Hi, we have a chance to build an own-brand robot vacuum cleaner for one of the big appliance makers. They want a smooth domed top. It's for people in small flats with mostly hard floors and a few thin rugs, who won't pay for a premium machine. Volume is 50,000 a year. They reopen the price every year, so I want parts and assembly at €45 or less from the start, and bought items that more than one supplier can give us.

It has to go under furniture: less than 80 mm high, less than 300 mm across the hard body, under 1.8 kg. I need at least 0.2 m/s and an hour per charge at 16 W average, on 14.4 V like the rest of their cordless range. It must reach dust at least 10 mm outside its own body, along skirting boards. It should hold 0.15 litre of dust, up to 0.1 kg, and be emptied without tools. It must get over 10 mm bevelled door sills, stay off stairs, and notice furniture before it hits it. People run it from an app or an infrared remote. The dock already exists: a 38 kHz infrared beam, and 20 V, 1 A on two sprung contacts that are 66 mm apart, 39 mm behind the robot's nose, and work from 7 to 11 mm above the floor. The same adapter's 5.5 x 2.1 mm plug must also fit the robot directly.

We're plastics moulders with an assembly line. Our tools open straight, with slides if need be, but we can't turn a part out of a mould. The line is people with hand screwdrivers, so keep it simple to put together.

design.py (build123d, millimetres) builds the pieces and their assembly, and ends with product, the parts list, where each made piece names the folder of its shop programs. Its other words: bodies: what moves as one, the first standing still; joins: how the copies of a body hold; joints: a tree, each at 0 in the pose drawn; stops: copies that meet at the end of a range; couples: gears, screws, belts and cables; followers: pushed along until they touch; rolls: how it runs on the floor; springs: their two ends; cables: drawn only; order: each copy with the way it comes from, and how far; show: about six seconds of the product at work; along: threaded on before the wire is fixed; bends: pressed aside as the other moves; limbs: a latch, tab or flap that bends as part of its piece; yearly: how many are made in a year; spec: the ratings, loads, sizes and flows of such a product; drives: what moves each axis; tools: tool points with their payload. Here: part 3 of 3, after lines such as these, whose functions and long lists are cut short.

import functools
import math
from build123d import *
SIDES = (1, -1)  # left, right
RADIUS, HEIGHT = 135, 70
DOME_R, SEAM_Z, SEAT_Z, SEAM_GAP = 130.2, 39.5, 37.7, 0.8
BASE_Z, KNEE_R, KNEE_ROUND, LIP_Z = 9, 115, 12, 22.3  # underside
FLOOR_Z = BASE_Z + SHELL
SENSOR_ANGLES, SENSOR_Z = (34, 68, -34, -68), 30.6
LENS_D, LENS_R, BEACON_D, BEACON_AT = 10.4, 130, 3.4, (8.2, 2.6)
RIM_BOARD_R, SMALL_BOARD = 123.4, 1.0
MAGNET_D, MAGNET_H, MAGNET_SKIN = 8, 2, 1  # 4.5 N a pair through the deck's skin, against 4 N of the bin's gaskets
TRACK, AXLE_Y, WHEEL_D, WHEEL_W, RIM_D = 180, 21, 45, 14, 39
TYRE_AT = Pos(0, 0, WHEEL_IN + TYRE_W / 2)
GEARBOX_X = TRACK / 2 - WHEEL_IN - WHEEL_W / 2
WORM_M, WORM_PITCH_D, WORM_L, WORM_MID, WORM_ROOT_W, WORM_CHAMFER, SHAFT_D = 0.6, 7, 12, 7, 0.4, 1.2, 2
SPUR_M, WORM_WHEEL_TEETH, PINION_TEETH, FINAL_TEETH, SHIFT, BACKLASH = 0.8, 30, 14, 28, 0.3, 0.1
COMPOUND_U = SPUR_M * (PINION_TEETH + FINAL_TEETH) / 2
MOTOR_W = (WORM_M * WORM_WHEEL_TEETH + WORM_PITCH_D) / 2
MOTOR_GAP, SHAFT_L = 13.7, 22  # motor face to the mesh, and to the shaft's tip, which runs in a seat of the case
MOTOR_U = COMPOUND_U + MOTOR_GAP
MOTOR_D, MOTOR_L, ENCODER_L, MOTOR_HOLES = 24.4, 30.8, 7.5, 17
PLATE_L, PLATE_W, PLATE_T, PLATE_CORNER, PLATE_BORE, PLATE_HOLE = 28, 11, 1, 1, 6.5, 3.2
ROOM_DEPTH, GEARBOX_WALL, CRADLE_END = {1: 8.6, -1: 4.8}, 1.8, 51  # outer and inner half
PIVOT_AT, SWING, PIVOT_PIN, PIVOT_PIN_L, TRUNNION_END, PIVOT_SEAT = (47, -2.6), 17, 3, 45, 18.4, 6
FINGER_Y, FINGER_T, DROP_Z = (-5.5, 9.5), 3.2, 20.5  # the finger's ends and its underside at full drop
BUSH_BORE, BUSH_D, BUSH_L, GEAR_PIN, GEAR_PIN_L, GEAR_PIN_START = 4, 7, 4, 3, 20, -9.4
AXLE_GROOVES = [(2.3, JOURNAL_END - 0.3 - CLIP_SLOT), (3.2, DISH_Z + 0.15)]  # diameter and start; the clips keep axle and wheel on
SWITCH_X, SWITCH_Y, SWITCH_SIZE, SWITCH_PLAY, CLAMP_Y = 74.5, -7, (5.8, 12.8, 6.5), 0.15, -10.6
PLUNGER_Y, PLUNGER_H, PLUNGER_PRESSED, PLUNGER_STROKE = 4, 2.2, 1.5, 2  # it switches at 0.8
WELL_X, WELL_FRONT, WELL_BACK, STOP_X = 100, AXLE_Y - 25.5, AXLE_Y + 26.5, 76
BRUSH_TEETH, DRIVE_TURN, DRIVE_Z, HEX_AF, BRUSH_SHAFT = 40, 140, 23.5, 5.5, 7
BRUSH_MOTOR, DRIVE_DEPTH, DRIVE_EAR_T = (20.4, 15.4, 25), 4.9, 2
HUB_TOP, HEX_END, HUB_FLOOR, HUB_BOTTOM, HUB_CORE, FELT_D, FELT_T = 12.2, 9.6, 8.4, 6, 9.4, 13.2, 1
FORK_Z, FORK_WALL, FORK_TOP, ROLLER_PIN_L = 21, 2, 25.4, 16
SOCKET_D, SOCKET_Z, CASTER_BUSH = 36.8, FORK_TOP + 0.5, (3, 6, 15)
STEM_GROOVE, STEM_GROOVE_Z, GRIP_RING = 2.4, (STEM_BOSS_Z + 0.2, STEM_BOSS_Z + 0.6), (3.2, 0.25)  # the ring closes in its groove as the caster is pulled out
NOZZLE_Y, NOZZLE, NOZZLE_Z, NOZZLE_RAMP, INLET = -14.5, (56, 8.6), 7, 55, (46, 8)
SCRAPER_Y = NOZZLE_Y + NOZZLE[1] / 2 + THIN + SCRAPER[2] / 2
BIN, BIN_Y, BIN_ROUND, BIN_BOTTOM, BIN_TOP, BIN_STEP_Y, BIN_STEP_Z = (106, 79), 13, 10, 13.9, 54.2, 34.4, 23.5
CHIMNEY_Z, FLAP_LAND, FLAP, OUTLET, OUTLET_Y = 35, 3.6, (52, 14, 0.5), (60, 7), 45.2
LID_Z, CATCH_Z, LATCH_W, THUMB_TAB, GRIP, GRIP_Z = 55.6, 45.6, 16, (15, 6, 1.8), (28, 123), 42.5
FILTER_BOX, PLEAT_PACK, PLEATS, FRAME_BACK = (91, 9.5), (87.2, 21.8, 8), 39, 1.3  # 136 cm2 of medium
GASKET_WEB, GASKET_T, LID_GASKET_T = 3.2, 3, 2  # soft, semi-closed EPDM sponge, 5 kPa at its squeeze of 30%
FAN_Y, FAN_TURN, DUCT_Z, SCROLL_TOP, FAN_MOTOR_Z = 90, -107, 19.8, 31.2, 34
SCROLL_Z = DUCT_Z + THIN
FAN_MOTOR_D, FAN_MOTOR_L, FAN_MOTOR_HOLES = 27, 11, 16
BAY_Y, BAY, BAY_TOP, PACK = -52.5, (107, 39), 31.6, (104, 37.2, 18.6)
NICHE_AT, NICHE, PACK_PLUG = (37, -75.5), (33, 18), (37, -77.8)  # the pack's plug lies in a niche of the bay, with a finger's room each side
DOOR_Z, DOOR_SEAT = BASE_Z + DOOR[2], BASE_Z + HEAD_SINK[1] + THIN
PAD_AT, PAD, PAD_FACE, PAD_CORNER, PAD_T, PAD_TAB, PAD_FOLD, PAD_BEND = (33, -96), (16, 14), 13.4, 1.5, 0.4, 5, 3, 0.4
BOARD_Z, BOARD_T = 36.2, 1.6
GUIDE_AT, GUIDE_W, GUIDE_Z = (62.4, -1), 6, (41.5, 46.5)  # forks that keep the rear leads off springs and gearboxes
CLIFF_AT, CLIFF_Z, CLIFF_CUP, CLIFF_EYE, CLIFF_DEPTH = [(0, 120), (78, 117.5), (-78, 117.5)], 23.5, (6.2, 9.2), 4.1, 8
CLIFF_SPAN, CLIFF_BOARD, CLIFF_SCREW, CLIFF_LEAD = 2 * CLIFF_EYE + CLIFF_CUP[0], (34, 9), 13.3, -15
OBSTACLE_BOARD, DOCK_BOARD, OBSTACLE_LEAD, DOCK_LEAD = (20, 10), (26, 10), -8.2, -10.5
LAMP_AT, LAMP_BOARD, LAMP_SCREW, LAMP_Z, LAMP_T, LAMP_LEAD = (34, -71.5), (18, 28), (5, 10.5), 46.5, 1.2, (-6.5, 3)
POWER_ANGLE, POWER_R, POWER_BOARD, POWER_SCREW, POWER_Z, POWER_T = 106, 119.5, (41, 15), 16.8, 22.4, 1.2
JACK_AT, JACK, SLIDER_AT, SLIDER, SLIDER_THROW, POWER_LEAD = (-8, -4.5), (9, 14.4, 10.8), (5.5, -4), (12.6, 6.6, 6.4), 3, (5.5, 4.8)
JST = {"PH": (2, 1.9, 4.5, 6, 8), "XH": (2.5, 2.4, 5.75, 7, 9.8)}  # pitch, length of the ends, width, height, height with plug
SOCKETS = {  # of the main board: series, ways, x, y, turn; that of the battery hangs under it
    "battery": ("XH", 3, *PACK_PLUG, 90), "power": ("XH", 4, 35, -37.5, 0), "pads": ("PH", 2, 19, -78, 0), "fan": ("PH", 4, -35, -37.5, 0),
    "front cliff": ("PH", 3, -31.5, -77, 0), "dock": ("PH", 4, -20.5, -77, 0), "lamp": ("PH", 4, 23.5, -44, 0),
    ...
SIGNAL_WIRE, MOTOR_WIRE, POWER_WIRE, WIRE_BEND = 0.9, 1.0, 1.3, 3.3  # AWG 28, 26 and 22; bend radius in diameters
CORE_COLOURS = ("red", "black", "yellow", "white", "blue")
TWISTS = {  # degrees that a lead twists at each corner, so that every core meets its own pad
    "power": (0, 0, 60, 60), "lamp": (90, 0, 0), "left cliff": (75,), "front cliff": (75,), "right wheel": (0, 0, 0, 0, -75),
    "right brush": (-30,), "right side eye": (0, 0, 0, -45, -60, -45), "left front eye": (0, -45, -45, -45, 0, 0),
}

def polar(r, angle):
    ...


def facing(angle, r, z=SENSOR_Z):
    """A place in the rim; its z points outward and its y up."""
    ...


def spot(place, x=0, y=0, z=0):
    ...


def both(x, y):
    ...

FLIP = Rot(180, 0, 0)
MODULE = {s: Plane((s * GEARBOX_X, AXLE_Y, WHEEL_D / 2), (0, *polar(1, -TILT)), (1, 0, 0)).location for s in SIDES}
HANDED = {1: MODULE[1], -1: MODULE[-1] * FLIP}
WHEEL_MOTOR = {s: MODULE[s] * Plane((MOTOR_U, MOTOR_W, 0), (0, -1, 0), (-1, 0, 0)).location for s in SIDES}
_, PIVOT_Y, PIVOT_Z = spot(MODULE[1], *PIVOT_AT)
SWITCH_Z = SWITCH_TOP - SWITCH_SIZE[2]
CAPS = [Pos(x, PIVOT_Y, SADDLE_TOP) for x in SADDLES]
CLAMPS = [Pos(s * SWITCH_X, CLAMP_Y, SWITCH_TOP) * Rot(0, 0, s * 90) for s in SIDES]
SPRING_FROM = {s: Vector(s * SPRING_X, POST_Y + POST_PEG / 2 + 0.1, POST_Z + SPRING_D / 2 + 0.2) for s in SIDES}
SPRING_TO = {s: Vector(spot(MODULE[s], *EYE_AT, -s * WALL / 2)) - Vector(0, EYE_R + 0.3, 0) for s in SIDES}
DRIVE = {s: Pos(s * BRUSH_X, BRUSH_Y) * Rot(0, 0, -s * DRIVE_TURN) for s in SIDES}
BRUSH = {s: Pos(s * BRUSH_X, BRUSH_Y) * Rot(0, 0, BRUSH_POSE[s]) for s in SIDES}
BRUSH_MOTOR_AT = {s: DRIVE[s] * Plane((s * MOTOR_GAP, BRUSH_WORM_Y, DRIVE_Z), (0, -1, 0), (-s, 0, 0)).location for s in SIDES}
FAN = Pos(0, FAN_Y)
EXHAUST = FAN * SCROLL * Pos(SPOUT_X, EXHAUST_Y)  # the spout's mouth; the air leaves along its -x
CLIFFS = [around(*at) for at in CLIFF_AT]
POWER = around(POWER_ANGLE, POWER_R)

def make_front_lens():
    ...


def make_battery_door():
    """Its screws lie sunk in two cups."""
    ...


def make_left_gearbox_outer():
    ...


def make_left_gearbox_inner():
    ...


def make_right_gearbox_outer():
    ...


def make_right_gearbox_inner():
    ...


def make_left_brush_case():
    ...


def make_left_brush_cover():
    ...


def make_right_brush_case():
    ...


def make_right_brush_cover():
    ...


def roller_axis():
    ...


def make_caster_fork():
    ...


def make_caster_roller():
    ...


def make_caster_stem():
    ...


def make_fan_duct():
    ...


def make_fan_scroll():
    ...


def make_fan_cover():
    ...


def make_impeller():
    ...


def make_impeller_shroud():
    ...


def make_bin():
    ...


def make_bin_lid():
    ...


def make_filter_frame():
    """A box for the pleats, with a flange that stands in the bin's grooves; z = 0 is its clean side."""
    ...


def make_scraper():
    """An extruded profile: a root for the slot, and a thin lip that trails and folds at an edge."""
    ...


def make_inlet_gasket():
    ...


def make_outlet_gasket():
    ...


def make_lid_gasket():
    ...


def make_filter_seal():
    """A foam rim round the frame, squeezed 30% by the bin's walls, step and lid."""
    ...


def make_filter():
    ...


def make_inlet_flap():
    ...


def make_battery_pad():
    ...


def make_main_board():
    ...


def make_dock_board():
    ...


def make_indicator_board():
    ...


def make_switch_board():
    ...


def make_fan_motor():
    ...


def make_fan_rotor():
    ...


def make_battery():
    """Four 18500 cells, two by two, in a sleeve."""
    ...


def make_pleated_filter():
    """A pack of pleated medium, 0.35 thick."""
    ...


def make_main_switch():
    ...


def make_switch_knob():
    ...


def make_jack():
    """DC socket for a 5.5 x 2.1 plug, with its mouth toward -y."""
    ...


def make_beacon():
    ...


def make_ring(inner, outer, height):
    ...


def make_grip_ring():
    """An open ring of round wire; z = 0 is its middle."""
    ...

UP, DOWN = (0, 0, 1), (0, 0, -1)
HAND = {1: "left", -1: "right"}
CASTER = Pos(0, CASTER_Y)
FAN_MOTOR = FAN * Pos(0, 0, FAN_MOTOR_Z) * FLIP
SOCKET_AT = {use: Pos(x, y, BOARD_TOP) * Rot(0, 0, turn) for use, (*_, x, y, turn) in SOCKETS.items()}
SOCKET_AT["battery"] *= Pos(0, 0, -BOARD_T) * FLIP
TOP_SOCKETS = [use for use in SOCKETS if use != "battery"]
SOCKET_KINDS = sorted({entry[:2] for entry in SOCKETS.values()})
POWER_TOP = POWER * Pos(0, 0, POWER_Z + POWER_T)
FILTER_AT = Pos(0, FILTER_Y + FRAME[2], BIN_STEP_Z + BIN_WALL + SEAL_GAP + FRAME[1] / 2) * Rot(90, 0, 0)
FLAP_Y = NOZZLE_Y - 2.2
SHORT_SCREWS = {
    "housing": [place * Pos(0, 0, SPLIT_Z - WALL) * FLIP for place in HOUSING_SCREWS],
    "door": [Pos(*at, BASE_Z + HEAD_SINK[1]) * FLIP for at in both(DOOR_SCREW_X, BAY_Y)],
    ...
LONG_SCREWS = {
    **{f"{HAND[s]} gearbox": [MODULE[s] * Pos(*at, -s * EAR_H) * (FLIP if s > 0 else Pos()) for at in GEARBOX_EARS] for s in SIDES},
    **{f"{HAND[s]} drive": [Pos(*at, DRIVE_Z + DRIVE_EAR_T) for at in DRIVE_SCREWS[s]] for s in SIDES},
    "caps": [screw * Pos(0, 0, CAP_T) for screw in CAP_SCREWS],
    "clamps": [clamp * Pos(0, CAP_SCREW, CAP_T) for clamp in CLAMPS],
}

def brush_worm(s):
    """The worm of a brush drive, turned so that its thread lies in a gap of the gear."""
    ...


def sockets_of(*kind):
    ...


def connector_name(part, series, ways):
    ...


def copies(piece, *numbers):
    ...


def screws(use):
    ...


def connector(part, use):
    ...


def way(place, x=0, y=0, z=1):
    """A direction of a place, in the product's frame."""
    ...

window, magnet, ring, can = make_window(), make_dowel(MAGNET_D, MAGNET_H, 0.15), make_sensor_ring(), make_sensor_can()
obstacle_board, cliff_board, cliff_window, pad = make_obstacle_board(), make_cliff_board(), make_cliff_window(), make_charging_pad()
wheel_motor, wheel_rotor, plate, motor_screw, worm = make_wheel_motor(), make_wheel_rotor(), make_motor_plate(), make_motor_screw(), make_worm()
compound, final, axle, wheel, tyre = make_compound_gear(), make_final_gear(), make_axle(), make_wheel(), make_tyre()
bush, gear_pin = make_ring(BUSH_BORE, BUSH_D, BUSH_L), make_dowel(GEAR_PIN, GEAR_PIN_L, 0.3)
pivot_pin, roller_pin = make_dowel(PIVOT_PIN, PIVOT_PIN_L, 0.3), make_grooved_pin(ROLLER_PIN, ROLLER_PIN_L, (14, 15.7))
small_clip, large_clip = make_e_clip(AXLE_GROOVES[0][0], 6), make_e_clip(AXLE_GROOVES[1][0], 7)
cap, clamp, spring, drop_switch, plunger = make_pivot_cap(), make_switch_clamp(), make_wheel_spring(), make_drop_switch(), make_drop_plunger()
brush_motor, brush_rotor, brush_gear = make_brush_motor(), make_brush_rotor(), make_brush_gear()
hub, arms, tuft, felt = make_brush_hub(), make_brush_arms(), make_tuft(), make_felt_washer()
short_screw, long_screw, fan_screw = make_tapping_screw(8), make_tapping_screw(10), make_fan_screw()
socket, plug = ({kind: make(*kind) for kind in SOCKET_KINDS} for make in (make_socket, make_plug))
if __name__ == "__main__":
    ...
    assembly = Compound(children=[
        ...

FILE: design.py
        facing(0, LENS_R) * make_front_lens(),  # Front lens-1
        facing(0, RIM_BOARD_R) * make_dock_board(),  # Dock board-1
        facing(0, RIM_BOARD_R + SMALL_BOARD) * can,  # Dock receiver-1
        facing(0, RIM_BOARD_R + SMALL_BOARD) * Pos(*BEACON_AT) * make_beacon(),  # Infrared lamp-1
        Pos(*LAMP_AT, LAMP_Z - LAMP_T) * make_indicator_board(),  # Indicator board-1
        *[cliff * Pos(0, 0, CLIFF_Z) * cliff_window for cliff in CLIFFS],  # Cliff window
        *[cliff * Pos(0, 0, CLIFF_Z + SMALL_BOARD) * FLIP * cliff_board for cliff in CLIFFS],  # Cliff board
        Pos(0, 0, BOARD_Z) * make_main_board(),  # Main board-1
        *[SOCKET_AT[use] * socket["PH", 2] for use in sockets_of("PH", 2)],  # Socket 2 way
        *[SOCKET_AT[use] * socket["PH", 3] for use in sockets_of("PH", 3)],  # Socket 3 way
        *[SOCKET_AT[use] * socket["PH", 4] for use in sockets_of("PH", 4)],  # Socket 4 way
        *[SOCKET_AT[use] * socket["PH", 5] for use in sockets_of("PH", 5)],  # Socket 5 way
        *[SOCKET_AT[use] * plug["PH", 2] for use in sockets_of("PH", 2)],  # Plug 2 way
        *[SOCKET_AT[use] * plug["PH", 3] for use in sockets_of("PH", 3)],  # Plug 3 way
        *[SOCKET_AT[use] * plug["PH", 4] for use in sockets_of("PH", 4)],  # Plug 4 way
        *[SOCKET_AT[use] * plug["PH", 5] for use in sockets_of("PH", 5)],  # Plug 5 way
        SOCKET_AT["battery"] * socket["XH", 3],  # Power socket 3 way-1
        SOCKET_AT["power"] * socket["XH", 4],  # Power socket 4 way-1
        SOCKET_AT["battery"] * plug["XH", 3],  # Power plug 3 way-1
        SOCKET_AT["power"] * plug["XH", 4],  # Power plug 4 way-1
        POWER * Pos(0, 0, POWER_Z) * make_switch_board(),  # Switch board-1
        POWER_TOP * Pos(*JACK_AT) * make_jack(),  # Charging jack-1
        POWER_TOP * Pos(*SLIDER_AT) * make_main_switch(),  # Main switch-1
        POWER_TOP * Pos(*SLIDER_AT) * make_switch_knob(),  # Switch knob-1
        Pos(0, BAY_Y, BAY_TOP - PACK[2] / 2) * make_battery(),  # Battery-1
        make_battery_door(),  # Battery door-1
        Pos(0, BAY_Y, DOOR_Z) * make_battery_pad(),  # Battery pad-1
        *[Pos(*at, BASE_Z) * pad for at in both(*PAD_AT)],  # Charging pad
        MODULE[1] * make_left_gearbox_outer(),  # Left gearbox outer-1
        MODULE[1] * make_left_gearbox_inner(),  # Left gearbox inner-1
        MODULE[-1] * make_right_gearbox_outer(),  # Right gearbox outer-1
        MODULE[-1] * make_right_gearbox_inner(),  # Right gearbox inner-1
        *[WHEEL_MOTOR[s] * wheel_motor for s in SIDES],  # Wheel motor
        *[WHEEL_MOTOR[s] * wheel_rotor for s in SIDES],  # Wheel rotor
        *[WHEEL_MOTOR[s] * plate for s in SIDES],  # Motor plate
        *[WHEEL_MOTOR[s] * Pos(*at, PLATE_T) * motor_screw for s in SIDES for at in both(MOTOR_HOLES / 2, 0)],  # Motor screw
        *[WHEEL_MOTOR[s] * Pos(0, 0, MOTOR_GAP - WORM_MID) * worm for s in SIDES],  # Worm
        *[HANDED[s] * Pos(COMPOUND_U, 0) * compound for s in SIDES],  # Compound gear
        *[HANDED[s] * Pos(COMPOUND_U, 0, GEAR_PIN_START) * gear_pin for s in SIDES],  # Gear pin
        *[HANDED[s] * final for s in SIDES],  # Final gear
        *[HANDED[s] * axle for s in SIDES],  # Axle
        *[HANDED[s] * Pos(0, 0, ROOM_DEPTH[1]) * bush for s in SIDES],  # Axle bush
        *[HANDED[s] * wheel for s in SIDES],  # Wheel
        *[HANDED[s] * TYRE_AT * tyre for s in SIDES],  # Tyre
        *[HANDED[s] * Pos(0, 0, AXLE_GROOVES[0][1]) * small_clip for s in SIDES],  # Axle clip
        *[HANDED[s] * Pos(0, 0, AXLE_GROOVES[1][1]) * large_clip for s in SIDES],  # Wheel clip
        *[HANDED[s] * Pos(PIVOT_AT[0], s * PIVOT_AT[1], -PIVOT_PIN_L / 2) * pivot_pin for s in SIDES],  # Pivot pin
        *[place * cap for place in CAPS],  # Pivot cap
        *[place * clamp for place in CLAMPS],  # Switch clamp
        *[Plane(SPRING_FROM[s], z_dir=SPRING_TO[s] - SPRING_FROM[s]).location * spring for s in SIDES],  # Wheel spring
        *[Pos(*at, SWITCH_Z) * drop_switch for at in both(SWITCH_X, SWITCH_Y)],  # Drop switch
        *[Pos(*at, SWITCH_Z) * plunger for at in both(SWITCH_X, SWITCH_Y)],  # Drop plunger
        DRIVE[1] * make_left_brush_case(),  # Left brush case-1
        DRIVE[1] * make_left_brush_cover(),  # Left brush cover-1
        DRIVE[-1] * make_right_brush_case(),  # Right brush case-1
        DRIVE[-1] * make_right_brush_cover(),  # Right brush cover-1
        *[BRUSH_MOTOR_AT[s] * brush_motor for s in SIDES],  # Brush motor
        *[BRUSH_MOTOR_AT[s] * brush_rotor for s in SIDES],  # Brush rotor
        *[brush_worm(s) * worm for s in SIDES],  # Worm
        *[BRUSH[s] * brush_gear for s in SIDES],  # Brush gear
        *[BRUSH[s] * Pos(0, 0, HUB_TOP) * felt for s in SIDES],  # Felt washer
        *[BRUSH[s] * hub for s in SIDES],  # Brush hub
        *[BRUSH[s] * arms for s in SIDES],  # Brush arms
        *[BRUSH[s] * Rot(0, 0, 120 * k) * tuft for s in SIDES for k in range(3)],  # Tuft
        CASTER * make_caster_fork(),  # Caster fork-1
        CASTER * make_caster_stem(),  # Caster stem-1
        CASTER * roller_axis() * make_caster_roller(),  # Caster roller-1
        CASTER * roller_axis() * Pos(0, 0, -ROLLER_PIN_L / 2) * roller_pin,  # Roller pin-1
        CASTER * Pos(0, 0, FORK_TOP) * make_ring(3.2, 7, 0.5),  # Thrust washer-1
        CASTER * Pos(0, 0, sum(STEM_GROOVE_Z) / 2) * make_grip_ring(),  # Stem clip-1
        CASTER * Pos(0, 0, SOCKET_Z) * make_ring(*CASTER_BUSH),  # Caster bush-1
        FAN * make_fan_duct(),  # Fan duct-1
        FAN * make_fan_scroll(),  # Fan scroll-1
        FAN * make_fan_cover(),  # Fan cover-1
        FAN * make_impeller(),  # Impeller-1
        FAN * make_impeller_shroud(),  # Impeller shroud-1
        FAN_MOTOR * make_fan_motor(),  # Fan motor-1
        FAN_MOTOR * make_fan_rotor(),  # Fan rotor-1
        *[FAN * Pos(*at, SCROLL_TOP) * FLIP * fan_screw for at in both(FAN_MOTOR_HOLES / 2, 0)],  # Fan screw
        make_bin(),  # Bin-1
        make_bin_lid(),  # Bin lid-1
        FILTER_AT * make_filter_frame(),  # Filter frame-1
        FILTER_AT * Pos(0, 0, FRAME_BACK) * make_pleated_filter(),  # Pleated filter-1
        FILTER_AT * Pos(0, 0, FILTER_BOX[1]) * make_filter(),  # Filter-1
        FILTER_AT * make_filter_seal(),  # Filter seal-1
        Pos(0, FLAP_Y, CHIMNEY_Z) * make_inlet_flap(),  # Inlet flap-1
        Pos(0, BIN_Y, LID_Z - LID_GASKET_T) * make_lid_gasket(),  # Lid gasket-1
        Pos(0, NOZZLE_Y, FLOOR_Z) * make_inlet_gasket(),  # Inlet gasket-1
        Pos(0, OUTLET_Y, SCROLL_Z) * make_outlet_gasket(),  # Outlet gasket-1
        Pos(0, SCRAPER_Y) * make_scraper(),  # Scraper-1
        *[place * short_screw for places in SHORT_SCREWS.values() for place in places],  # Short screw
        *[place * long_screw for places in LONG_SCREWS.values() for place in places],  # Long screw
    ])


# ---------------------------------------------------------------- leads

def wire(d, colour, corners, far_body="frame", out=Vector(UP)):
    """One core through rounded corners; it runs straight out of its plug before it bends toward the first."""
    start, *corners = [Vector(c) for c in corners]
    setback = lambda before, after: WIRE_BEND * d * math.tan(math.radians(before.get_angle(after)) / 2)
    knee = start
    for _ in range(12):
        knee = start + out * max(setback(out, corners[0] - knee) + 0.2, out.dot(corners[0] - start))
    corners = [start, knee, *corners]
    ways = [(b - a).normalized() for a, b in zip(corners, corners[1:])]
    through = [(start, ways[0])]
    for corner, before, after in zip(corners[1:], ways, ways[1:]):
        through += [(corner - before * setback(before, after), before), (corner + after * setback(before, after), after)]
    points = [["frame", tuple(point), tuple(heading)] for point, heading in through]
    return {"d": d, "finish": f"{colour} plastic", "through": [*points, [far_body, tuple(corners[-1]), tuple(ways[-1])]]}


def pins(use):
    """Where the cores leave a plug."""
    series, ways = SOCKETS[use][:2]
    return [spot(SOCKET_AT[use], (k - (ways - 1) / 2) * JST[series][0], 0, JST[series][4]) for k in range(ways)]


def lead(use, d, corners, end, run, pitch=2, far_body="frame"):
    """The cores of one plug, side by side through the corners; they end in a row along the x of end, pin 1 first, straight for the run along its z."""
    starts = pins(use)
    path = [Vector(spot(SOCKET_AT[use], z=12)), *map(Vector, corners), Vector(spot(end, z=run))]
    rows, row = [], Vector(way(SOCKET_AT[use], 1, 0, 0))
    for before, after, twist in zip(path, path[2:], TWISTS.get(use, [0] * len(corners))):
        chord = (after - before).normalized()
        row = (row - chord * row.dot(chord)).normalized().rotate(Axis((0, 0, 0), chord), twist)
        rows.append(row)
    cores = []
    for k, start in enumerate(starts):
        aside = k - (len(starts) - 1) / 2
        middle = [corner + across * aside * (d + 0.1) for corner, across in zip(path[1:], rows)]
        cores.append(wire(d, CORE_COLOURS[k], [start, *middle, spot(end, aside * pitch, 0, run), spot(end, aside * pitch)], far_body))
    return cores


def rim_lead(use, angle, across, *corners):
    end = facing(angle, RIM_BOARD_R) * Pos(across, 0) * Rot(0, 180, 90)
    return lead(use, SIGNAL_WIRE, corners, end, 4)


def cliff_lead(use, k, *corners):
    return lead(use, SIGNAL_WIRE, corners, CLIFFS[k] * Pos(CLIFF_LEAD, 0, CLIFF_Z + SMALL_BOARD) * Rot(0, 0, -90), 9)


def pad_wire(s, *corners):
    tab = (s * (PAD_AT[0] - PAD[0] / 2 - PAD_FOLD / 2), PAD_AT[1])
    return wire(MOTOR_WIRE, CORE_COLOURS[s > 0], [pins("pads")[s > 0], *corners, (*tab, 30), (*tab, FLOOR_Z + PAD_T)])


def pack_lead():
    """It lies along the pack and ends in a loop in the niche, so that the pack comes right out before it is unplugged."""
    cell, loop_x, far = Vector(0, BAY_Y - PACK[1] / 4, BAY_TOP - PACK[2] / 2), PACK_PLUG[0] - 9, 5 - PACK[0] / 2
    cores = []
    for k, (colour, start) in enumerate(zip(("black", "white", "red"), pins("battery"))):
        (_, y, z), sleeve = (cell + Vector(0, *polar(PACK[2] / 2 + gap, 144 - 8 * k)) for gap in (1.1, 0))
        cores.append(wire(POWER_WIRE, colour, [start, (loop_x, start[1], DOOR_Z + 3), (loop_x, start[1], z), (loop_x - 6.5, y, z),
                                               (far + 2.5, y, z), sleeve + Vector(far, 0, 0)], out=Vector(DOWN)))
    return cores


def side_leads(s):
    hand = HAND[s]
    encoder = HANDED[s] * Pos(MOTOR_U + MOTOR_L + ENCODER_L / 2, s * MOTOR_W, -10) * FLIP
    switch = Pos(s * SWITCH_X, SWITCH_Y - SWITCH_SIZE[1] / 2, SWITCH_Z + 4) * Rot(90, 0, 180)
    tail = BRUSH_MOTOR_AT[s] * Pos(0, 0, -BRUSH_MOTOR[2] - 2) * FLIP
    return [
        *lead(f"{hand} wheel", MOTOR_WIRE, [(s * 61, -36, 49), (s * GUIDE_AT[0], GUIDE_AT[1] - 6, GUIDE_Z[0] + 1.2), (s * GUIDE_AT[0], GUIDE_AT[1] + 6, GUIDE_Z[0] + 1.2),
                                            (s * 61, 50, 48.5), (s * 47, 68, 43)], encoder, 13, 1.2, f"{hand} arm"),
        *lead(f"{hand} drop", SIGNAL_WIRE, [(s * (SWITCH_X + 2), -34, 44)], switch, 7, 1.6),
        *cliff_lead(f"{hand} cliff", SIDES.index(s) + 1, (s * 92, -42, 42)),
        *rim_lead(f"{hand} side eye", s * SENSOR_ANGLES[1], OBSTACLE_LEAD, (s * 80, -56, 39), (s * 87, -24, 35), (s * 87, -14, 17),
                  (s * 101, -14, 17), (s * 101, -24, 33), (s * 101, -43, 34)),
        *lead(f"{hand} brush", MOTOR_WIRE, [spot(tail, 0, -s * 15, 6)], tail, 6, 5),
    ]


# ---------------------------------------------------------------- product

def made(material, finish, folder=None, **more):
    return {"folder": folder, "material": material, "finish": finish, **more}


def bought(name, finish, material, grams, **more):
    return {"bought": name, "finish": finish, "material": material, "grams": grams, **more}


def tapped(pitch_circle, depth):
    return [{"male": False, "d": 3, "pitch": 0.5, "from": [*at, 0], "to": [*at, -depth]} for at in both(pitch_circle / 2, 0)]


def put(names, heading=None, travel=60, **more):
    step = {"put": [names] if isinstance(names, str) else names, **more}
    return {**step, "from": heading, "travel": travel} if heading else step


def group(name, *steps):
    return {"group": name, "steps": list(steps)}


def hinge(name, on, moves, at, axis, **more):
    return {"name": name, "type": "hinge", "on": on, "moves": moves, "at": at, "axis": axis, **more}


def slide(name, moves, at, axis, travel, **more):
    return {"name": name, "type": "slide", "on": "frame", "moves": moves, "at": at, "axis": axis, "range": travel, **more}


BLACK, MATT, GREY, WHITE = "#17181a plastic", "#2c2d30 plastic", "#55575b plastic", "white plastic"
WHEEL_MOTOR_NAME = "DC motor RK-370 12 V 6000 rpm 2.5 mNm with Hall encoder"
BRUSH_MOTOR_NAME = "DC motor FK-130 12 V 6000 rpm 1.3 mNm"

FAN_MOTOR_NAME = "brushless fan motor 14.4 V 9 W 14000 rpm with built-in driver"
DROP_SWITCH_NAME = "microswitch with leads and long-stroke plunger, 0.75 N, 30 V 0.1 A"
PIECES = {
    "Chassis": made("PC-ABS", MATT),
    "Top housing": made("PC-ABS", MATT),
    "Dome": made("PC", "#0c0d0f gloss plastic"),
    "Lamp window": made("PC", "#1478f0 plastic", "window"),
    "Receiver window": made("PC", "#565e7c plastic", "window"),
    "Sensor ring": made("ABS", WHITE, set=True),
    "Front lens": made("PC", "#0a0808 plastic"),
    "Cliff window": made("PC", "clear"),
    "Battery door": made("PC-ABS", MATT),
    "Battery pad": made("foam", "dark grey foam"),
    "Charging pad": made("brass C260", "nickel", set=True),
    **{f"{hand} {part}": made("PA6", BLACK) for hand in ("Left", "Right") for part in ("gearbox outer", "gearbox inner", "brush case", "brush cover")},
    "Motor plate": made("galvanised steel DX51D", "zinc steel"),
    "Worm": made("PA6", "#e9e2c8 plastic"),  # in each mesh nylon runs on acetal, greased
    "Compound gear": made("acetal (POM)", WHITE),
    "Final gear": made("PA6", "#e9e2c8 plastic"),
    "Axle": made("stainless steel 303", "stainless steel"),
    "Wheel": made("ABS", BLACK),
    "Tyre": made("TPE", GREY),
    "Pivot cap": made("ABS", BLACK),
    "Switch clamp": made("ABS", BLACK),
    "Wheel spring": made("spring steel", "steel"),
    "Brush gear": made("acetal (POM)", WHITE),
    "Felt washer": made("felt", "dark grey felt"),
    "Brush hub": made("acetal (POM)", BLACK),
    "Brush arms": made("TPE", BLACK),
    "Caster fork": made("acetal (POM)", BLACK),
    "Caster stem": made("cold-heading steel C10C", "zinc steel"),
    "Caster roller": made("PA6", WHITE),
    **{f"Fan {part}": made("ABS", BLACK) for part in ("duct", "scroll", "cover")},
    "Impeller": made("PA6", GREY),  # unfilled, so that its hub yields to the knurl; spinning loads it with 1.5 MPa
    "Impeller shroud": made("PA6", GREY),
    "Bin": made("ABS", "clear"),
    "Bin lid": made("ABS", "clear"),
    "Filter frame": made("ABS", "#4f7fa6 plastic"),
    "Filter": made("felt", "white felt"),  # the coarse screen ahead of the pleats, an open polyester fleece
    "Filter seal": made("foam", "dark grey foam"),
    "Inlet flap": made("rubber NR", "grey rubber"),
    **{f"{place} gasket": made("foam", "dark grey foam") for place in ("Lid", "Inlet", "Outlet")},
    "Scraper": made("rubber NR", "black rubber"),
    **{f"{use} board": made("FR4", "green plastic") for use in ("Main", "Obstacle", "Dock", "Cliff", "Indicator", "Switch")},
}
for piece_name, entry in PIECES.items():
    entry["folder"] = entry["folder"] or piece_name.lower().replace(" ", "_")
PIECES |= {
    "Wheel motor": bought(WHEEL_MOTOR_NAME, "zinc steel", "steel", 42, threads=tapped(MOTOR_HOLES, 4.5)),
    "Wheel rotor": bought(WHEEL_MOTOR_NAME, "steel", "steel", 18),
    "Brush motor": bought(BRUSH_MOTOR_NAME, "zinc steel", "steel", 16),
    "Brush rotor": bought(BRUSH_MOTOR_NAME, "steel", "steel", 7),
    "Fan motor": bought(FAN_MOTOR_NAME, "zinc steel", "steel", 22, threads=tapped(FAN_MOTOR_HOLES, 4.2)),
    "Fan rotor": bought(FAN_MOTOR_NAME, "steel", "steel", 12),
    "Battery": bought("lithium-ion battery pack 4S 14.4 V 1200 mAh with protection board and thermistor", "#2a62c8 plastic", "steel", 150),
    "Drop switch": bought(DROP_SWITCH_NAME, BLACK, "plastic", 0.7),
    "Drop plunger": bought(DROP_SWITCH_NAME, "red plastic", "plastic", 0.05),
    "Main switch": bought("slide switch SS-12D11, right angle, 30 V 3 A", "zinc steel", "steel", 1.6),
    "Switch knob": bought("slide switch SS-12D11, right angle, 30 V 3 A", BLACK, "plastic", 0.3),
    "Charging jack": bought("DC socket DC-005 for a 5.5 x 2.1 plug, 24 V 2 A", BLACK, "plastic", 1.6),
    "Obstacle sensor": bought("reflective infrared sensor with daylight filter, in a round 6 mm can", "#8e9092 plastic", "plastic", 0.4),
    "Dock receiver": bought("infrared receiver 38 kHz in a round 6 mm can", BLACK, "plastic", 0.4),
    "Infrared lamp": bought("infrared LED, 3 mm, 940 nm, 1.3 V 20 mA 0.026 W", "#20222c plastic", "plastic", 0.1),
    **{connector_name(part, series, n): bought(f"JST {series} {part.lower()}, {n} way, {2 if series == 'PH' else 3} A", finish, "plastic", n / 10)
       for part, finish in (("Socket", WHITE), ("Plug", "#e9e2c8 plastic")) for series, n in SOCKET_KINDS},
    "Tuft": bought("nylon bristle tuft", "#0a0a0a plastic", "PA6", 0.4, flexible=True),
    "Axle bush": bought("sintered bronze bush ISO 2795 4 x 7 x 4", "bronze", "sintered bronze", 0.7),
    "Caster bush": bought("sintered bronze bush, oil-impregnated, 3 x 6 x 15", "bronze", "sintered bronze", 2.1),
    "Pleated filter": bought("pleated filter pack, polyester, class E10, 87 x 22 x 8", "white felt", "felt", 2),
    "Magnet": {"bought": f"MAGNET {MAGNET_D}x{MAGNET_H}"},
    "Gear pin": {"bought": "ISO2338 3x20"},
    "Pivot pin": {"bought": f"ISO2338 {PIVOT_PIN}x{PIVOT_PIN_L}"},
    "Roller pin": bought("grooved pin ISO 8745 2 x 16", "steel", "steel", 0.4),
    "Thrust washer": {"bought": "ISO7089 M3"},
    "Stem clip": bought("grip ring for a 3 mm caster stem, spring wire 0.25", "steel", "spring steel", 0.003, flexible=True),
    "Axle clip": {"bought": "DIN6799 2.3"},
    "Wheel clip": {"bought": "DIN6799 3.2"},
    "Motor screw": {"bought": "ISO7045 M3x4"},  # with a nylon locking patch
    "Fan screw": {"bought": "ISO10642 M3x6"},  # with a nylon locking patch
    "Short screw": {"bought": "TAPPING 2.6x8"},
    "Long screw": {"bought": "TAPPING 2.6x10"},
}

BODIES = {
    "frame": ["Chassis-1"],
    "dome": ["Dome-1", "Lamp window-1", "Receiver window-1", *copies("Magnet", 1, 2, 3)],
    "bin": ["Bin-1", "Bin lid-1", "Lid gasket-1", "Filter frame-1", "Pleated filter-1", "Filter-1", "Filter seal-1", "Inlet flap-1"],
    "fan": ["Fan rotor-1", "Impeller-1", "Impeller shroud-1"],
    "caster": ["Caster fork-1", "Caster stem-1", "Roller pin-1", "Thrust washer-1", "Stem clip-1"],
    "roller": ["Caster roller-1"],
    "knob": ["Switch knob-1"],
}
JOINS = [
    ["Lamp window-1", "Dome-1", "weld"], ["Receiver window-1", "Dome-1", "weld"],
    *[[f"Magnet-{k}", "Dome-1" if k < 4 else "Top housing-1", "glue"] for k in range(1, 7)],
    *[join for k in range(1, 5) for join in ([f"Sensor ring-{k}", "Top housing-1", "glue"], [f"Sensor ring-{k}", f"Obstacle board-{k}", "stake"],
                                            [f"Obstacle sensor-{k}", f"Obstacle board-{k}", "solder"])],
    ["Front lens-1", "Top housing-1", "glue"], ["Dock receiver-1", "Top housing-1", "glue"],
    ["Dock receiver-1", "Dock board-1", "solder"], ["Infrared lamp-1", "Dock board-1", "solder"],
    ["Charging jack-1", "Switch board-1", "solder"], ["Main switch-1", "Switch board-1", "solder"],
    *[[connector("Socket", use), "Main board-1", "solder"] for use in SOCKETS],
    *[[connector("Plug", use), connector("Socket", use), "press"] for use in SOCKETS],  # the plugs' friction lock
    ["Battery pad-1", "Battery door-1", "glue"], ["Scraper-1", "Chassis-1", "press"],
    ["Inlet gasket-1", "Chassis-1", "glue"], ["Outlet gasket-1", "Fan scroll-1", "glue"],
    ["Fan duct-1", "Fan scroll-1", "weld"], ["Impeller shroud-1", "Impeller-1", "weld"], ["Impeller-1", "Fan rotor-1", "press"],
    ["Bin lid-1", "Bin-1", "snap"], ["Lid gasket-1", "Bin lid-1", "glue"], ["Inlet flap-1", "Bin-1", "glue"],
    ["Pleated filter-1", "Filter frame-1", "glue"], ["Filter-1", "Filter frame-1", "glue"], ["Filter seal-1", "Filter frame-1", "glue"],
    ["Caster stem-1", "Caster fork-1", "press"], ["Roller pin-1", "Caster fork-1", "press"], ["Stem clip-1", "Caster stem-1", "snap"],
    ["Caster bush-1", "Chassis-1", "press"],
]
JOINTS = [
    hinge("fan", "frame", "fan", spot(FAN_MOTOR), UP),
    hinge("caster swivel", "frame", "caster", spot(CASTER, z=SOCKET_Z), UP),
    hinge("caster roller", "caster", "roller", spot(CASTER * roller_axis()), (1, 0, 0)),
    slide("dome", "dome", (0, 0, SEAT_Z), UP, [0, 130], loose=True),  # three pairs of magnets hold it down
    slide("bin", "bin", (0, BIN_Y, BIN_BOTTOM), UP, [0, 60], comes_out=True, holds_by="hand", after={"dome": 130}),  # the dome holds it down
    slide("main switch", "knob", spot(POWER_TOP, *SLIDER_AT, SLIDER[2] / 2), way(POWER, -1, 0, 0), [0, SLIDER_THROW], holds_by=["Main switch-1", "Switch knob-1"]),
]
DRIVES = [{"joint": "fan", "by": ["Fan motor-1", "Fan rotor-1"], "rated": 0.0045, "peak": 0.012, "speed": 14000 * 6}]
COUPLES, STOPS, FOLLOWERS, SPRINGS, MODULE_STEPS = [], [], [], [], []

for s, k in zip(SIDES, (1, 2)):
    hand, outward, inward = HAND[s], (s, 0, 0), (-s, 0, 0)
    outer, inner, case, cover = (f"{hand.title()} {part}-1" for part in ("gearbox outer", "gearbox inner", "brush case", "brush cover"))
    pivot, motor_screws, tufts = f"Pivot pin-{k}", copies("Motor screw", 2 * k - 1, 2 * k), copies("Tuft", 3 * k - 2, 3 * k - 1, 3 * k)
    wheel_shaft, brush_shaft = way(WHEEL_MOTOR[s]), way(BRUSH_MOTOR_AT[s])
    BODIES |= {
        f"{hand} arm": [outer, inner, f"Wheel motor-{k}", f"Motor plate-{k}", f"Gear pin-{k}", f"Axle bush-{k}", pivot, *motor_screws, *screws(f"{hand} gearbox")],
        f"{hand} wheel": [f"Wheel-{k}", f"Tyre-{k}", f"Axle-{k}", f"Final gear-{k}", f"Axle clip-{k}", f"Wheel clip-{k}"],
        f"{hand} compound gear": [f"Compound gear-{k}"],
        f"{hand} wheel rotor": [f"Wheel rotor-{k}", f"Worm-{k}"],
        f"{hand} plunger": [f"Drop plunger-{k}"],
        f"{hand} brush": [f"Brush gear-{k}", f"Brush hub-{k}", f"Brush arms-{k}", f"Felt washer-{k}", *tufts, *screws(f"{hand} brush")],
        f"{hand} brush rotor": [f"Brush rotor-{k}", f"Worm-{k + 2}"],
    }
    JOINS += [
        [f"Axle bush-{k}", outer, "press"], [f"Gear pin-{k}", inner, "press"], [pivot, inner, "press"],
        [f"Final gear-{k}", f"Axle-{k}", "press"], [f"Wheel-{k}", f"Axle-{k}", "press"], [f"Tyre-{k}", f"Wheel-{k}", "overmould"],
        [f"Axle clip-{k}", f"Axle-{k}", "snap"], [f"Wheel clip-{k}", f"Axle-{k}", "snap"],
        [f"Worm-{k}", f"Wheel rotor-{k}", "press"], [f"Worm-{k + 2}", f"Brush rotor-{k}", "press"],
        *[[f"Brush arms-{k}", name, "overmould"] for name in (f"Brush hub-{k}", *tufts)],
        [f"Charging pad-{k}", "Chassis-1", "stake"],  # its tabs are folded over
    ]
    JOINTS += [
        hinge(f"{hand} suspension", "frame", f"{hand} arm", (s * GEARBOX_X, PIVOT_Y, PIVOT_Z), (1, 0, 0), range=[0, SWING], lifted=True),
        hinge(f"{hand} wheel", f"{hand} arm", f"{hand} wheel", (s * TRACK / 2, AXLE_Y, WHEEL_D / 2), (1, 0, 0)),
        hinge(f"{hand} compound gear", f"{hand} arm", f"{hand} compound gear", spot(MODULE[s], COMPOUND_U), (1, 0, 0)),
        hinge(f"{hand} wheel rotor", f"{hand} arm", f"{hand} wheel rotor", spot(WHEEL_MOTOR[s]), wheel_shaft),
        slide(f"{hand} drop switch", f"{hand} plunger", (s * SWITCH_X, SWITCH_Y + PLUNGER_Y, DROP_Z), UP, [-PLUNGER_STROKE, 0]),
        hinge(f"{hand} brush", "frame", f"{hand} brush", spot(BRUSH[s], z=DRIVE_Z), UP),
        hinge(f"{hand} brush rotor", "frame", f"{hand} brush rotor", spot(BRUSH_MOTOR_AT[s]), brush_shaft),
    ]
    COUPLES += [
        {"follows": f"{hand} compound gear", "drive": f"{hand} wheel", "ratio": -FINAL_TEETH / PINION_TEETH, "between": [f"Compound gear-{k}", f"Final gear-{k}"]},
        {"follows": f"{hand} wheel rotor", "drive": f"{hand} compound gear", "ratio": -WORM_WHEEL_TEETH, "between": [f"Worm-{k}", f"Compound gear-{k}"]},
        {"follows": f"{hand} brush rotor", "drive": f"{hand} brush", "ratio": -s * BRUSH_TEETH, "between": [f"Worm-{k + 2}", f"Brush gear-{k}"]},
    ]
    DRIVES += [  # the motor's torque times the ratio, at an efficiency of 0.35 through the worm
        {"joint": f"{hand} wheel", "by": [f"Wheel motor-{k}", f"Wheel rotor-{k}"], "rated": 0.05, "peak": 0.18, "speed": 600},
        {"joint": f"{hand} brush", "by": [f"Brush motor-{k}", f"Brush rotor-{k}"], "rated": 0.018, "peak": 0.06, "speed": 900},
    ]
    STOPS += [{"joint": f"{hand} suspension", "at": 0, "between": [outer, "Top housing-1"]},
              {"joint": f"{hand} suspension", "at": SWING, "between": [outer, "Chassis-1"]}]
    FOLLOWERS += [{"joint": f"{hand} drop switch", "between": [f"Drop plunger-{k}", outer], "toward": 1}]
    SPRINGS += [{"copy": f"Wheel spring-{k}", "from": ["frame", tuple(SPRING_FROM[s])], "to": [f"{hand} arm", tuple(SPRING_TO[s])]}]
    off_axle = Vector(way(HANDED[s], -5.5, 0, 0))
    MODULE_STEPS += [
        group(f"{hand} wheel motor", put([f"Wheel motor-{k}", f"Wheel rotor-{k}"]), put(f"Motor plate-{k}", wheel_shaft, 30),
              put(motor_screws, wheel_shaft, 30), put(f"Worm-{k}", wheel_shaft, 30)),
        group(f"{hand} axle", put(f"Axle-{k}"), put(f"Final gear-{k}", inward, 30)),
        group(f"{hand} wheel", put(f"Wheel-{k}"), put(f"Tyre-{k}", in_place="poured")),
        group(f"{hand} wheel module", put(outer), put([f"Axle bush-{k}", f"Gear pin-{k}"], inward, 30), put(f"@{hand} axle", inward, 40),
              put(f"Compound gear-{k}", inward, 30), put(f"@{hand} wheel motor", inward, 30), put(inner, inward, 30),
              put(screws(f"{hand} gearbox"), inward, 30), put(pivot, outward, 50), put(f"@{hand} wheel", outward, 30),
              put(f"Axle clip-{k}", path=[tuple(off_axle), (-s * 20, 0, 0)]), put(f"Wheel clip-{k}", path=[tuple(off_axle), (s * 20, 0, 0)])),
        group(f"{hand} brush motor", put([f"Brush motor-{k}", f"Brush rotor-{k}"]), put(f"Worm-{k + 2}", brush_shaft, 30)),
        group(f"{hand} brush drive", put(case), put(f"Brush gear-{k}", UP, 40), put(f"@{hand} brush motor", UP, 30), put(cover, UP, 30)),
        group(f"{hand} brush", put([f"Brush hub-{k}", *tufts]), put(f"Brush arms-{k}", in_place="poured")),
    ]

INWARD = {a: way(facing(a, 0), z=-1) for a in (*SENSOR_ANGLES, 0)}
ORDER = [
    *MODULE_STEPS,
    group("impeller", put("Impeller-1"), put("Impeller shroud-1", DOWN, 20)),
    group("fan head", put("Fan cover-1"), put(["Fan motor-1", "Fan rotor-1"], UP, 30), put(copies("Fan screw", 1, 2), DOWN, 20), put("@impeller", DOWN, 20)),
    group("fan", put("Fan scroll-1"), put("Fan duct-1", DOWN, 20), put("@fan head", UP, 30), put([*screws("fan cover"), "Outlet gasket-1"], UP, 30)),
    group("caster", put("Caster fork-1"), put("Caster stem-1", DOWN, 40), put("Caster roller-1", DOWN, 20),
          put("Roller pin-1", (1, 0, 0), 30), put("Thrust washer-1", UP, 30), put("Stem clip-1", UP, 10)),
    group("main board", put("Main board-1"), put([connector("Socket", use) for use in TOP_SOCKETS], UP, 20),
          put(connector("Socket", "battery"), DOWN, 20)),
    group("switch board", put("Switch board-1"), put("Charging jack-1", UP, 20), put(["Main switch-1", "Switch knob-1"], UP, 20)),
    *[group(f"eye {k}", put(f"Obstacle board-{k}"), *[put(f"{name}-{k}", way(facing(a, 0)), 15) for name in ("Obstacle sensor", "Sensor ring")])
      for k, a in enumerate(SENSOR_ANGLES, 1)],
    group("dock board", put("Dock board-1"), put(["Dock receiver-1", "Infrared lamp-1"], (0, -1, 0), 15)),
    group("top housing", put("Top housing-1"),
          *[put(f"@eye {k}", path=[tuple(8 * Vector(INWARD[a])), (0, 0, -30)]) for k, a in enumerate(SENSOR_ANGLES, 1)],
          put("@dock board", path=[(0, 8, 0), (0, 0, -30)]), put("Front lens-1", (0, -1, 0), 15),
          put(copies("Magnet", 4, 5, 6), DOWN, 30), put("Indicator board-1", DOWN, 30), put(screws("lamp"), DOWN, 30)),
    group("battery door", put("Battery door-1"), put("Battery pad-1", UP, 10)),
    group("filter", put("Filter frame-1"), put(["Pleated filter-1", "Filter seal-1"], (0, -1, 0), 15), put("Filter-1", (0, -1, 0), 10)),
    group("bin lid", put("Bin lid-1"), put("Lid gasket-1", DOWN, 20)),
    group("bin", put("Bin-1"), put("Inlet flap-1", UP, 30), put("@filter", UP, 40), put("@bin lid", UP, 30)),
    group("dome", put("Dome-1"), put(["Lamp window-1", "Receiver window-1", *copies("Magnet", 1, 2, 3)], DOWN, 30)),
    put("Chassis-1"),
    put([*copies("Charging pad", 1, 2), "Scraper-1"], DOWN, 20),
    put("Caster bush-1", DOWN, 40), put("@caster", DOWN, 50),
    put([*copies("Cliff window", 1, 2, 3), "Inlet gasket-1"], UP), put(copies("Cliff board", 1, 2, 3), UP), put(screws("cliffs"), UP),
    put(["Drop switch-1", "Drop plunger-1"], UP), put(["Drop switch-2", "Drop plunger-2"], UP),
    put(copies("Switch clamp", 1, 2), UP), put(screws("clamps"), UP),
    put("@switch board", UP), put(screws("power"), UP),
    put("@left wheel module", UP), put("@right wheel module", UP), put(copies("Pivot cap", 1, 2, 3, 4), UP), put(screws("caps"), UP),
    put(copies("Wheel spring", 1, 2), UP),
    put("@left brush drive", UP), put("@right brush drive", UP), put(screws("left drive") + screws("right drive"), UP),
    put("@fan", UP), put(screws("fan feet"), UP),
    put("@main board", UP), put(screws("board"), UP),
    put([connector("Plug", use) for use in TOP_SOCKETS], UP), put("@top housing", UP, 120), put(screws("housing"), DOWN, 40),
    put(connector("Plug", "battery"), DOWN, 40), put("Battery-1", DOWN, 40), put("@battery door", DOWN, 20), put(screws("door"), DOWN, 20),
    put(copies("Felt washer", 1, 2), DOWN, 20), put("@left brush", DOWN, 20), put("@right brush", DOWN, 20),
    put(screws("left brush") + screws("right brush"), DOWN, 20),
    put("@bin", UP), put("@dome", UP),
]

product = {
    "name": "Robot vacuum cleaner",
    "yearly": 50000,
    "pieces": PIECES,
    "bodies": BODIES,
    "joins": JOINS,
    "joints": JOINTS,
    "drives": DRIVES,
    "couples": COUPLES,
    "stops": STOPS,
    "followers": FOLLOWERS,
    "springs": SPRINGS,
    "bends": [[f"Tuft-{3 * k - n}", f"{part}-{k}"] for k in (1, 2) for n in range(3) for part in ("Tyre", "Wheel")],  # the tips brush a dropped wheel
    "limbs": [{"name": "inlet flap", "of": "Inlet flap-1", "box": [[-FLAP[0], 4 - FLAP[1] / 2, -1], [FLAP[0], FLAP[1], 2]],
               "at": [0, FLAP_Y + 4 - FLAP[1] / 2, CHIMNEY_Z + FLAP[2]], "axis": [1, 0, 0], "range": [0, 70]}],
    "rolls": {"along": [0, -1, 0], "wheels": [["left wheel", "Tyre-1"], ["right wheel", "Tyre-2"], ["caster roller", "Caster roller-1"]]},
    "tools": [{"on": "Chassis-1", "at": [0, NOZZLE_Y, NOZZLE_Z], "payload_kg": 0.1}],
    # Rails
    #   pack     14.4 V, 1.1 A mean, 2.9 A peak: battery lead, 3 A fuse, power lead, main switch, back to the main board
    #   3.3 V    0.5 A at most, from the pack by a step-down converter: controller, Wi-Fi module, encoders, sensors, lamp
    #   charge   20 V, 1 A from the two pads (pad wires) or the jack (power lead), each behind a diode of its own, and a 2 A fuse;
    #            a stand-alone charger gives the pack 0.9 A up to 16.8 V ahead of the main switch, and wakes a flat one
    # Loads and inputs; the controller pulses the 12 V motors down from the pack's voltage
    #   wheel motors, 0.2 A, 0.6 A at most  one DRV8870 each, which limits them  wheel leads, which also carry the encoders
    #   brush motors, 0.1 A, 0.5 A stalled  one AO3400A, shunt and PTC each      brush leads
    #   fan motor, 0.6 A                    its own driver, PWM and tacho        fan lead
    #   obstacle and cliff sensors          analogue inputs, read lit and dark   eye and cliff leads
    #   dock receiver and infrared lamp     timer input, output                  dock lead
    #   remote receiver and blue lamp       timer input, output                  lamp lead
    #   drop switches                       inputs; the controller stops all     drop leads
    # The main switch cuts every drive. There are no brakes: the worms lock themselves.
    "cables": [
        *side_leads(1), *side_leads(-1),
        *pack_lead(),
        *lead("power", POWER_WIRE, [(46, -48, 53.5), (72, -45, 50), (WELL_X + 6, -20, 37), (WELL_X + 6, 15, 37)],
              POWER_TOP * Pos(*POWER_LEAD) * Rot(0, 0, 180), 12, 2.5),
        *lead("fan", MOTOR_WIRE, [(-44, -46, 52), (-66, -40, 52), (-GUIDE_AT[0], GUIDE_AT[1] - 8, GUIDE_Z[1] - 1), (-GUIDE_AT[0], GUIDE_AT[1] + 6, GUIDE_Z[1] - 1),
                                  (-62, 48, 51.5), (-40, 68, 47.5)],
              FAN * Pos(-FAN_MOTOR_D / 2, 0, FAN_MOTOR_Z + 7) * Rot(0, -90, 90), 12, 1.2),
        pad_wire(1, (21, -90, 43)), pad_wire(-1, (17, -89, 43), (12, -87.5, 32), (-14, -87, 33)),
        *cliff_lead("front cliff", 0, (-27, -98, 41)),
        # The leads of the top housing have service loops: it stands 120 above the chassis while they are plugged in.
        *rim_lead("left front eye", SENSOR_ANGLES[0], OBSTACLE_LEAD, (46, -72, 49.5), (47, -88, 45), (47, -96, 17), (28, -104, 16), (28, -108, 26), (52, -103, 29)),
        *rim_lead("right front eye", -SENSOR_ANGLES[0], OBSTACLE_LEAD, (-46, -88, 44), (-47, -96, 17), (-28, -104, 16), (-28, -108, 28), (-58, -100, 31)),
        *rim_lead("dock", 0, DOCK_LEAD, (-18, -92, 43), (-12, -104, 32), (36, -101, 34), (34, -111, 33), (-10.5, -112.5, 31)),
        *lead("lamp", SIGNAL_WIRE, [(21, -56, 53), (-34, -56, 53), (-34, -68.5, 51)], Pos(*LAMP_AT, LAMP_Z) * Pos(*LAMP_LEAD) * Rot(0, 0, 90), 3.5),
    ],
    "order": ORDER,
    "show": [
        {"light": True, "seconds": 0.4},
        {"move": {"roll": 220, "left brush": -720, "right brush": 720, "fan": 3600}, "seconds": 1.8, "steady": True},
        {"move": {"roll": 440, "left brush": -1440, "right brush": 1440, "fan": 7200}, "seconds": 1.8, "steady": True},
        {"move": {"dome": 130}, "seconds": 1},
        {"move": {"bin": 60}, "seconds": 1},
    ],
    "spec": {"grams": 1500, "size": [2 * RADIUS, 2 * RADIUS, HEIGHT], "volts": 14.4, "watts": 16, "run_hours": 1,
             "loads": [{"joint": f"{hand} wheel", "newton_metres": 0.18} for hand in HAND.values()],
             # Apart from the filter, the air's narrowest passage is the scroll's throat of 175 mm2, and its finest the rim's slots.
             "flows": [{"of": "air", "in": [0, NOZZLE_Y, BASE_Z - 1], "out": spot(EXHAUST, -10, 0, SENSOR_Z - 2), "open": {"inlet flap": 70}, "bore": 2}]},
}
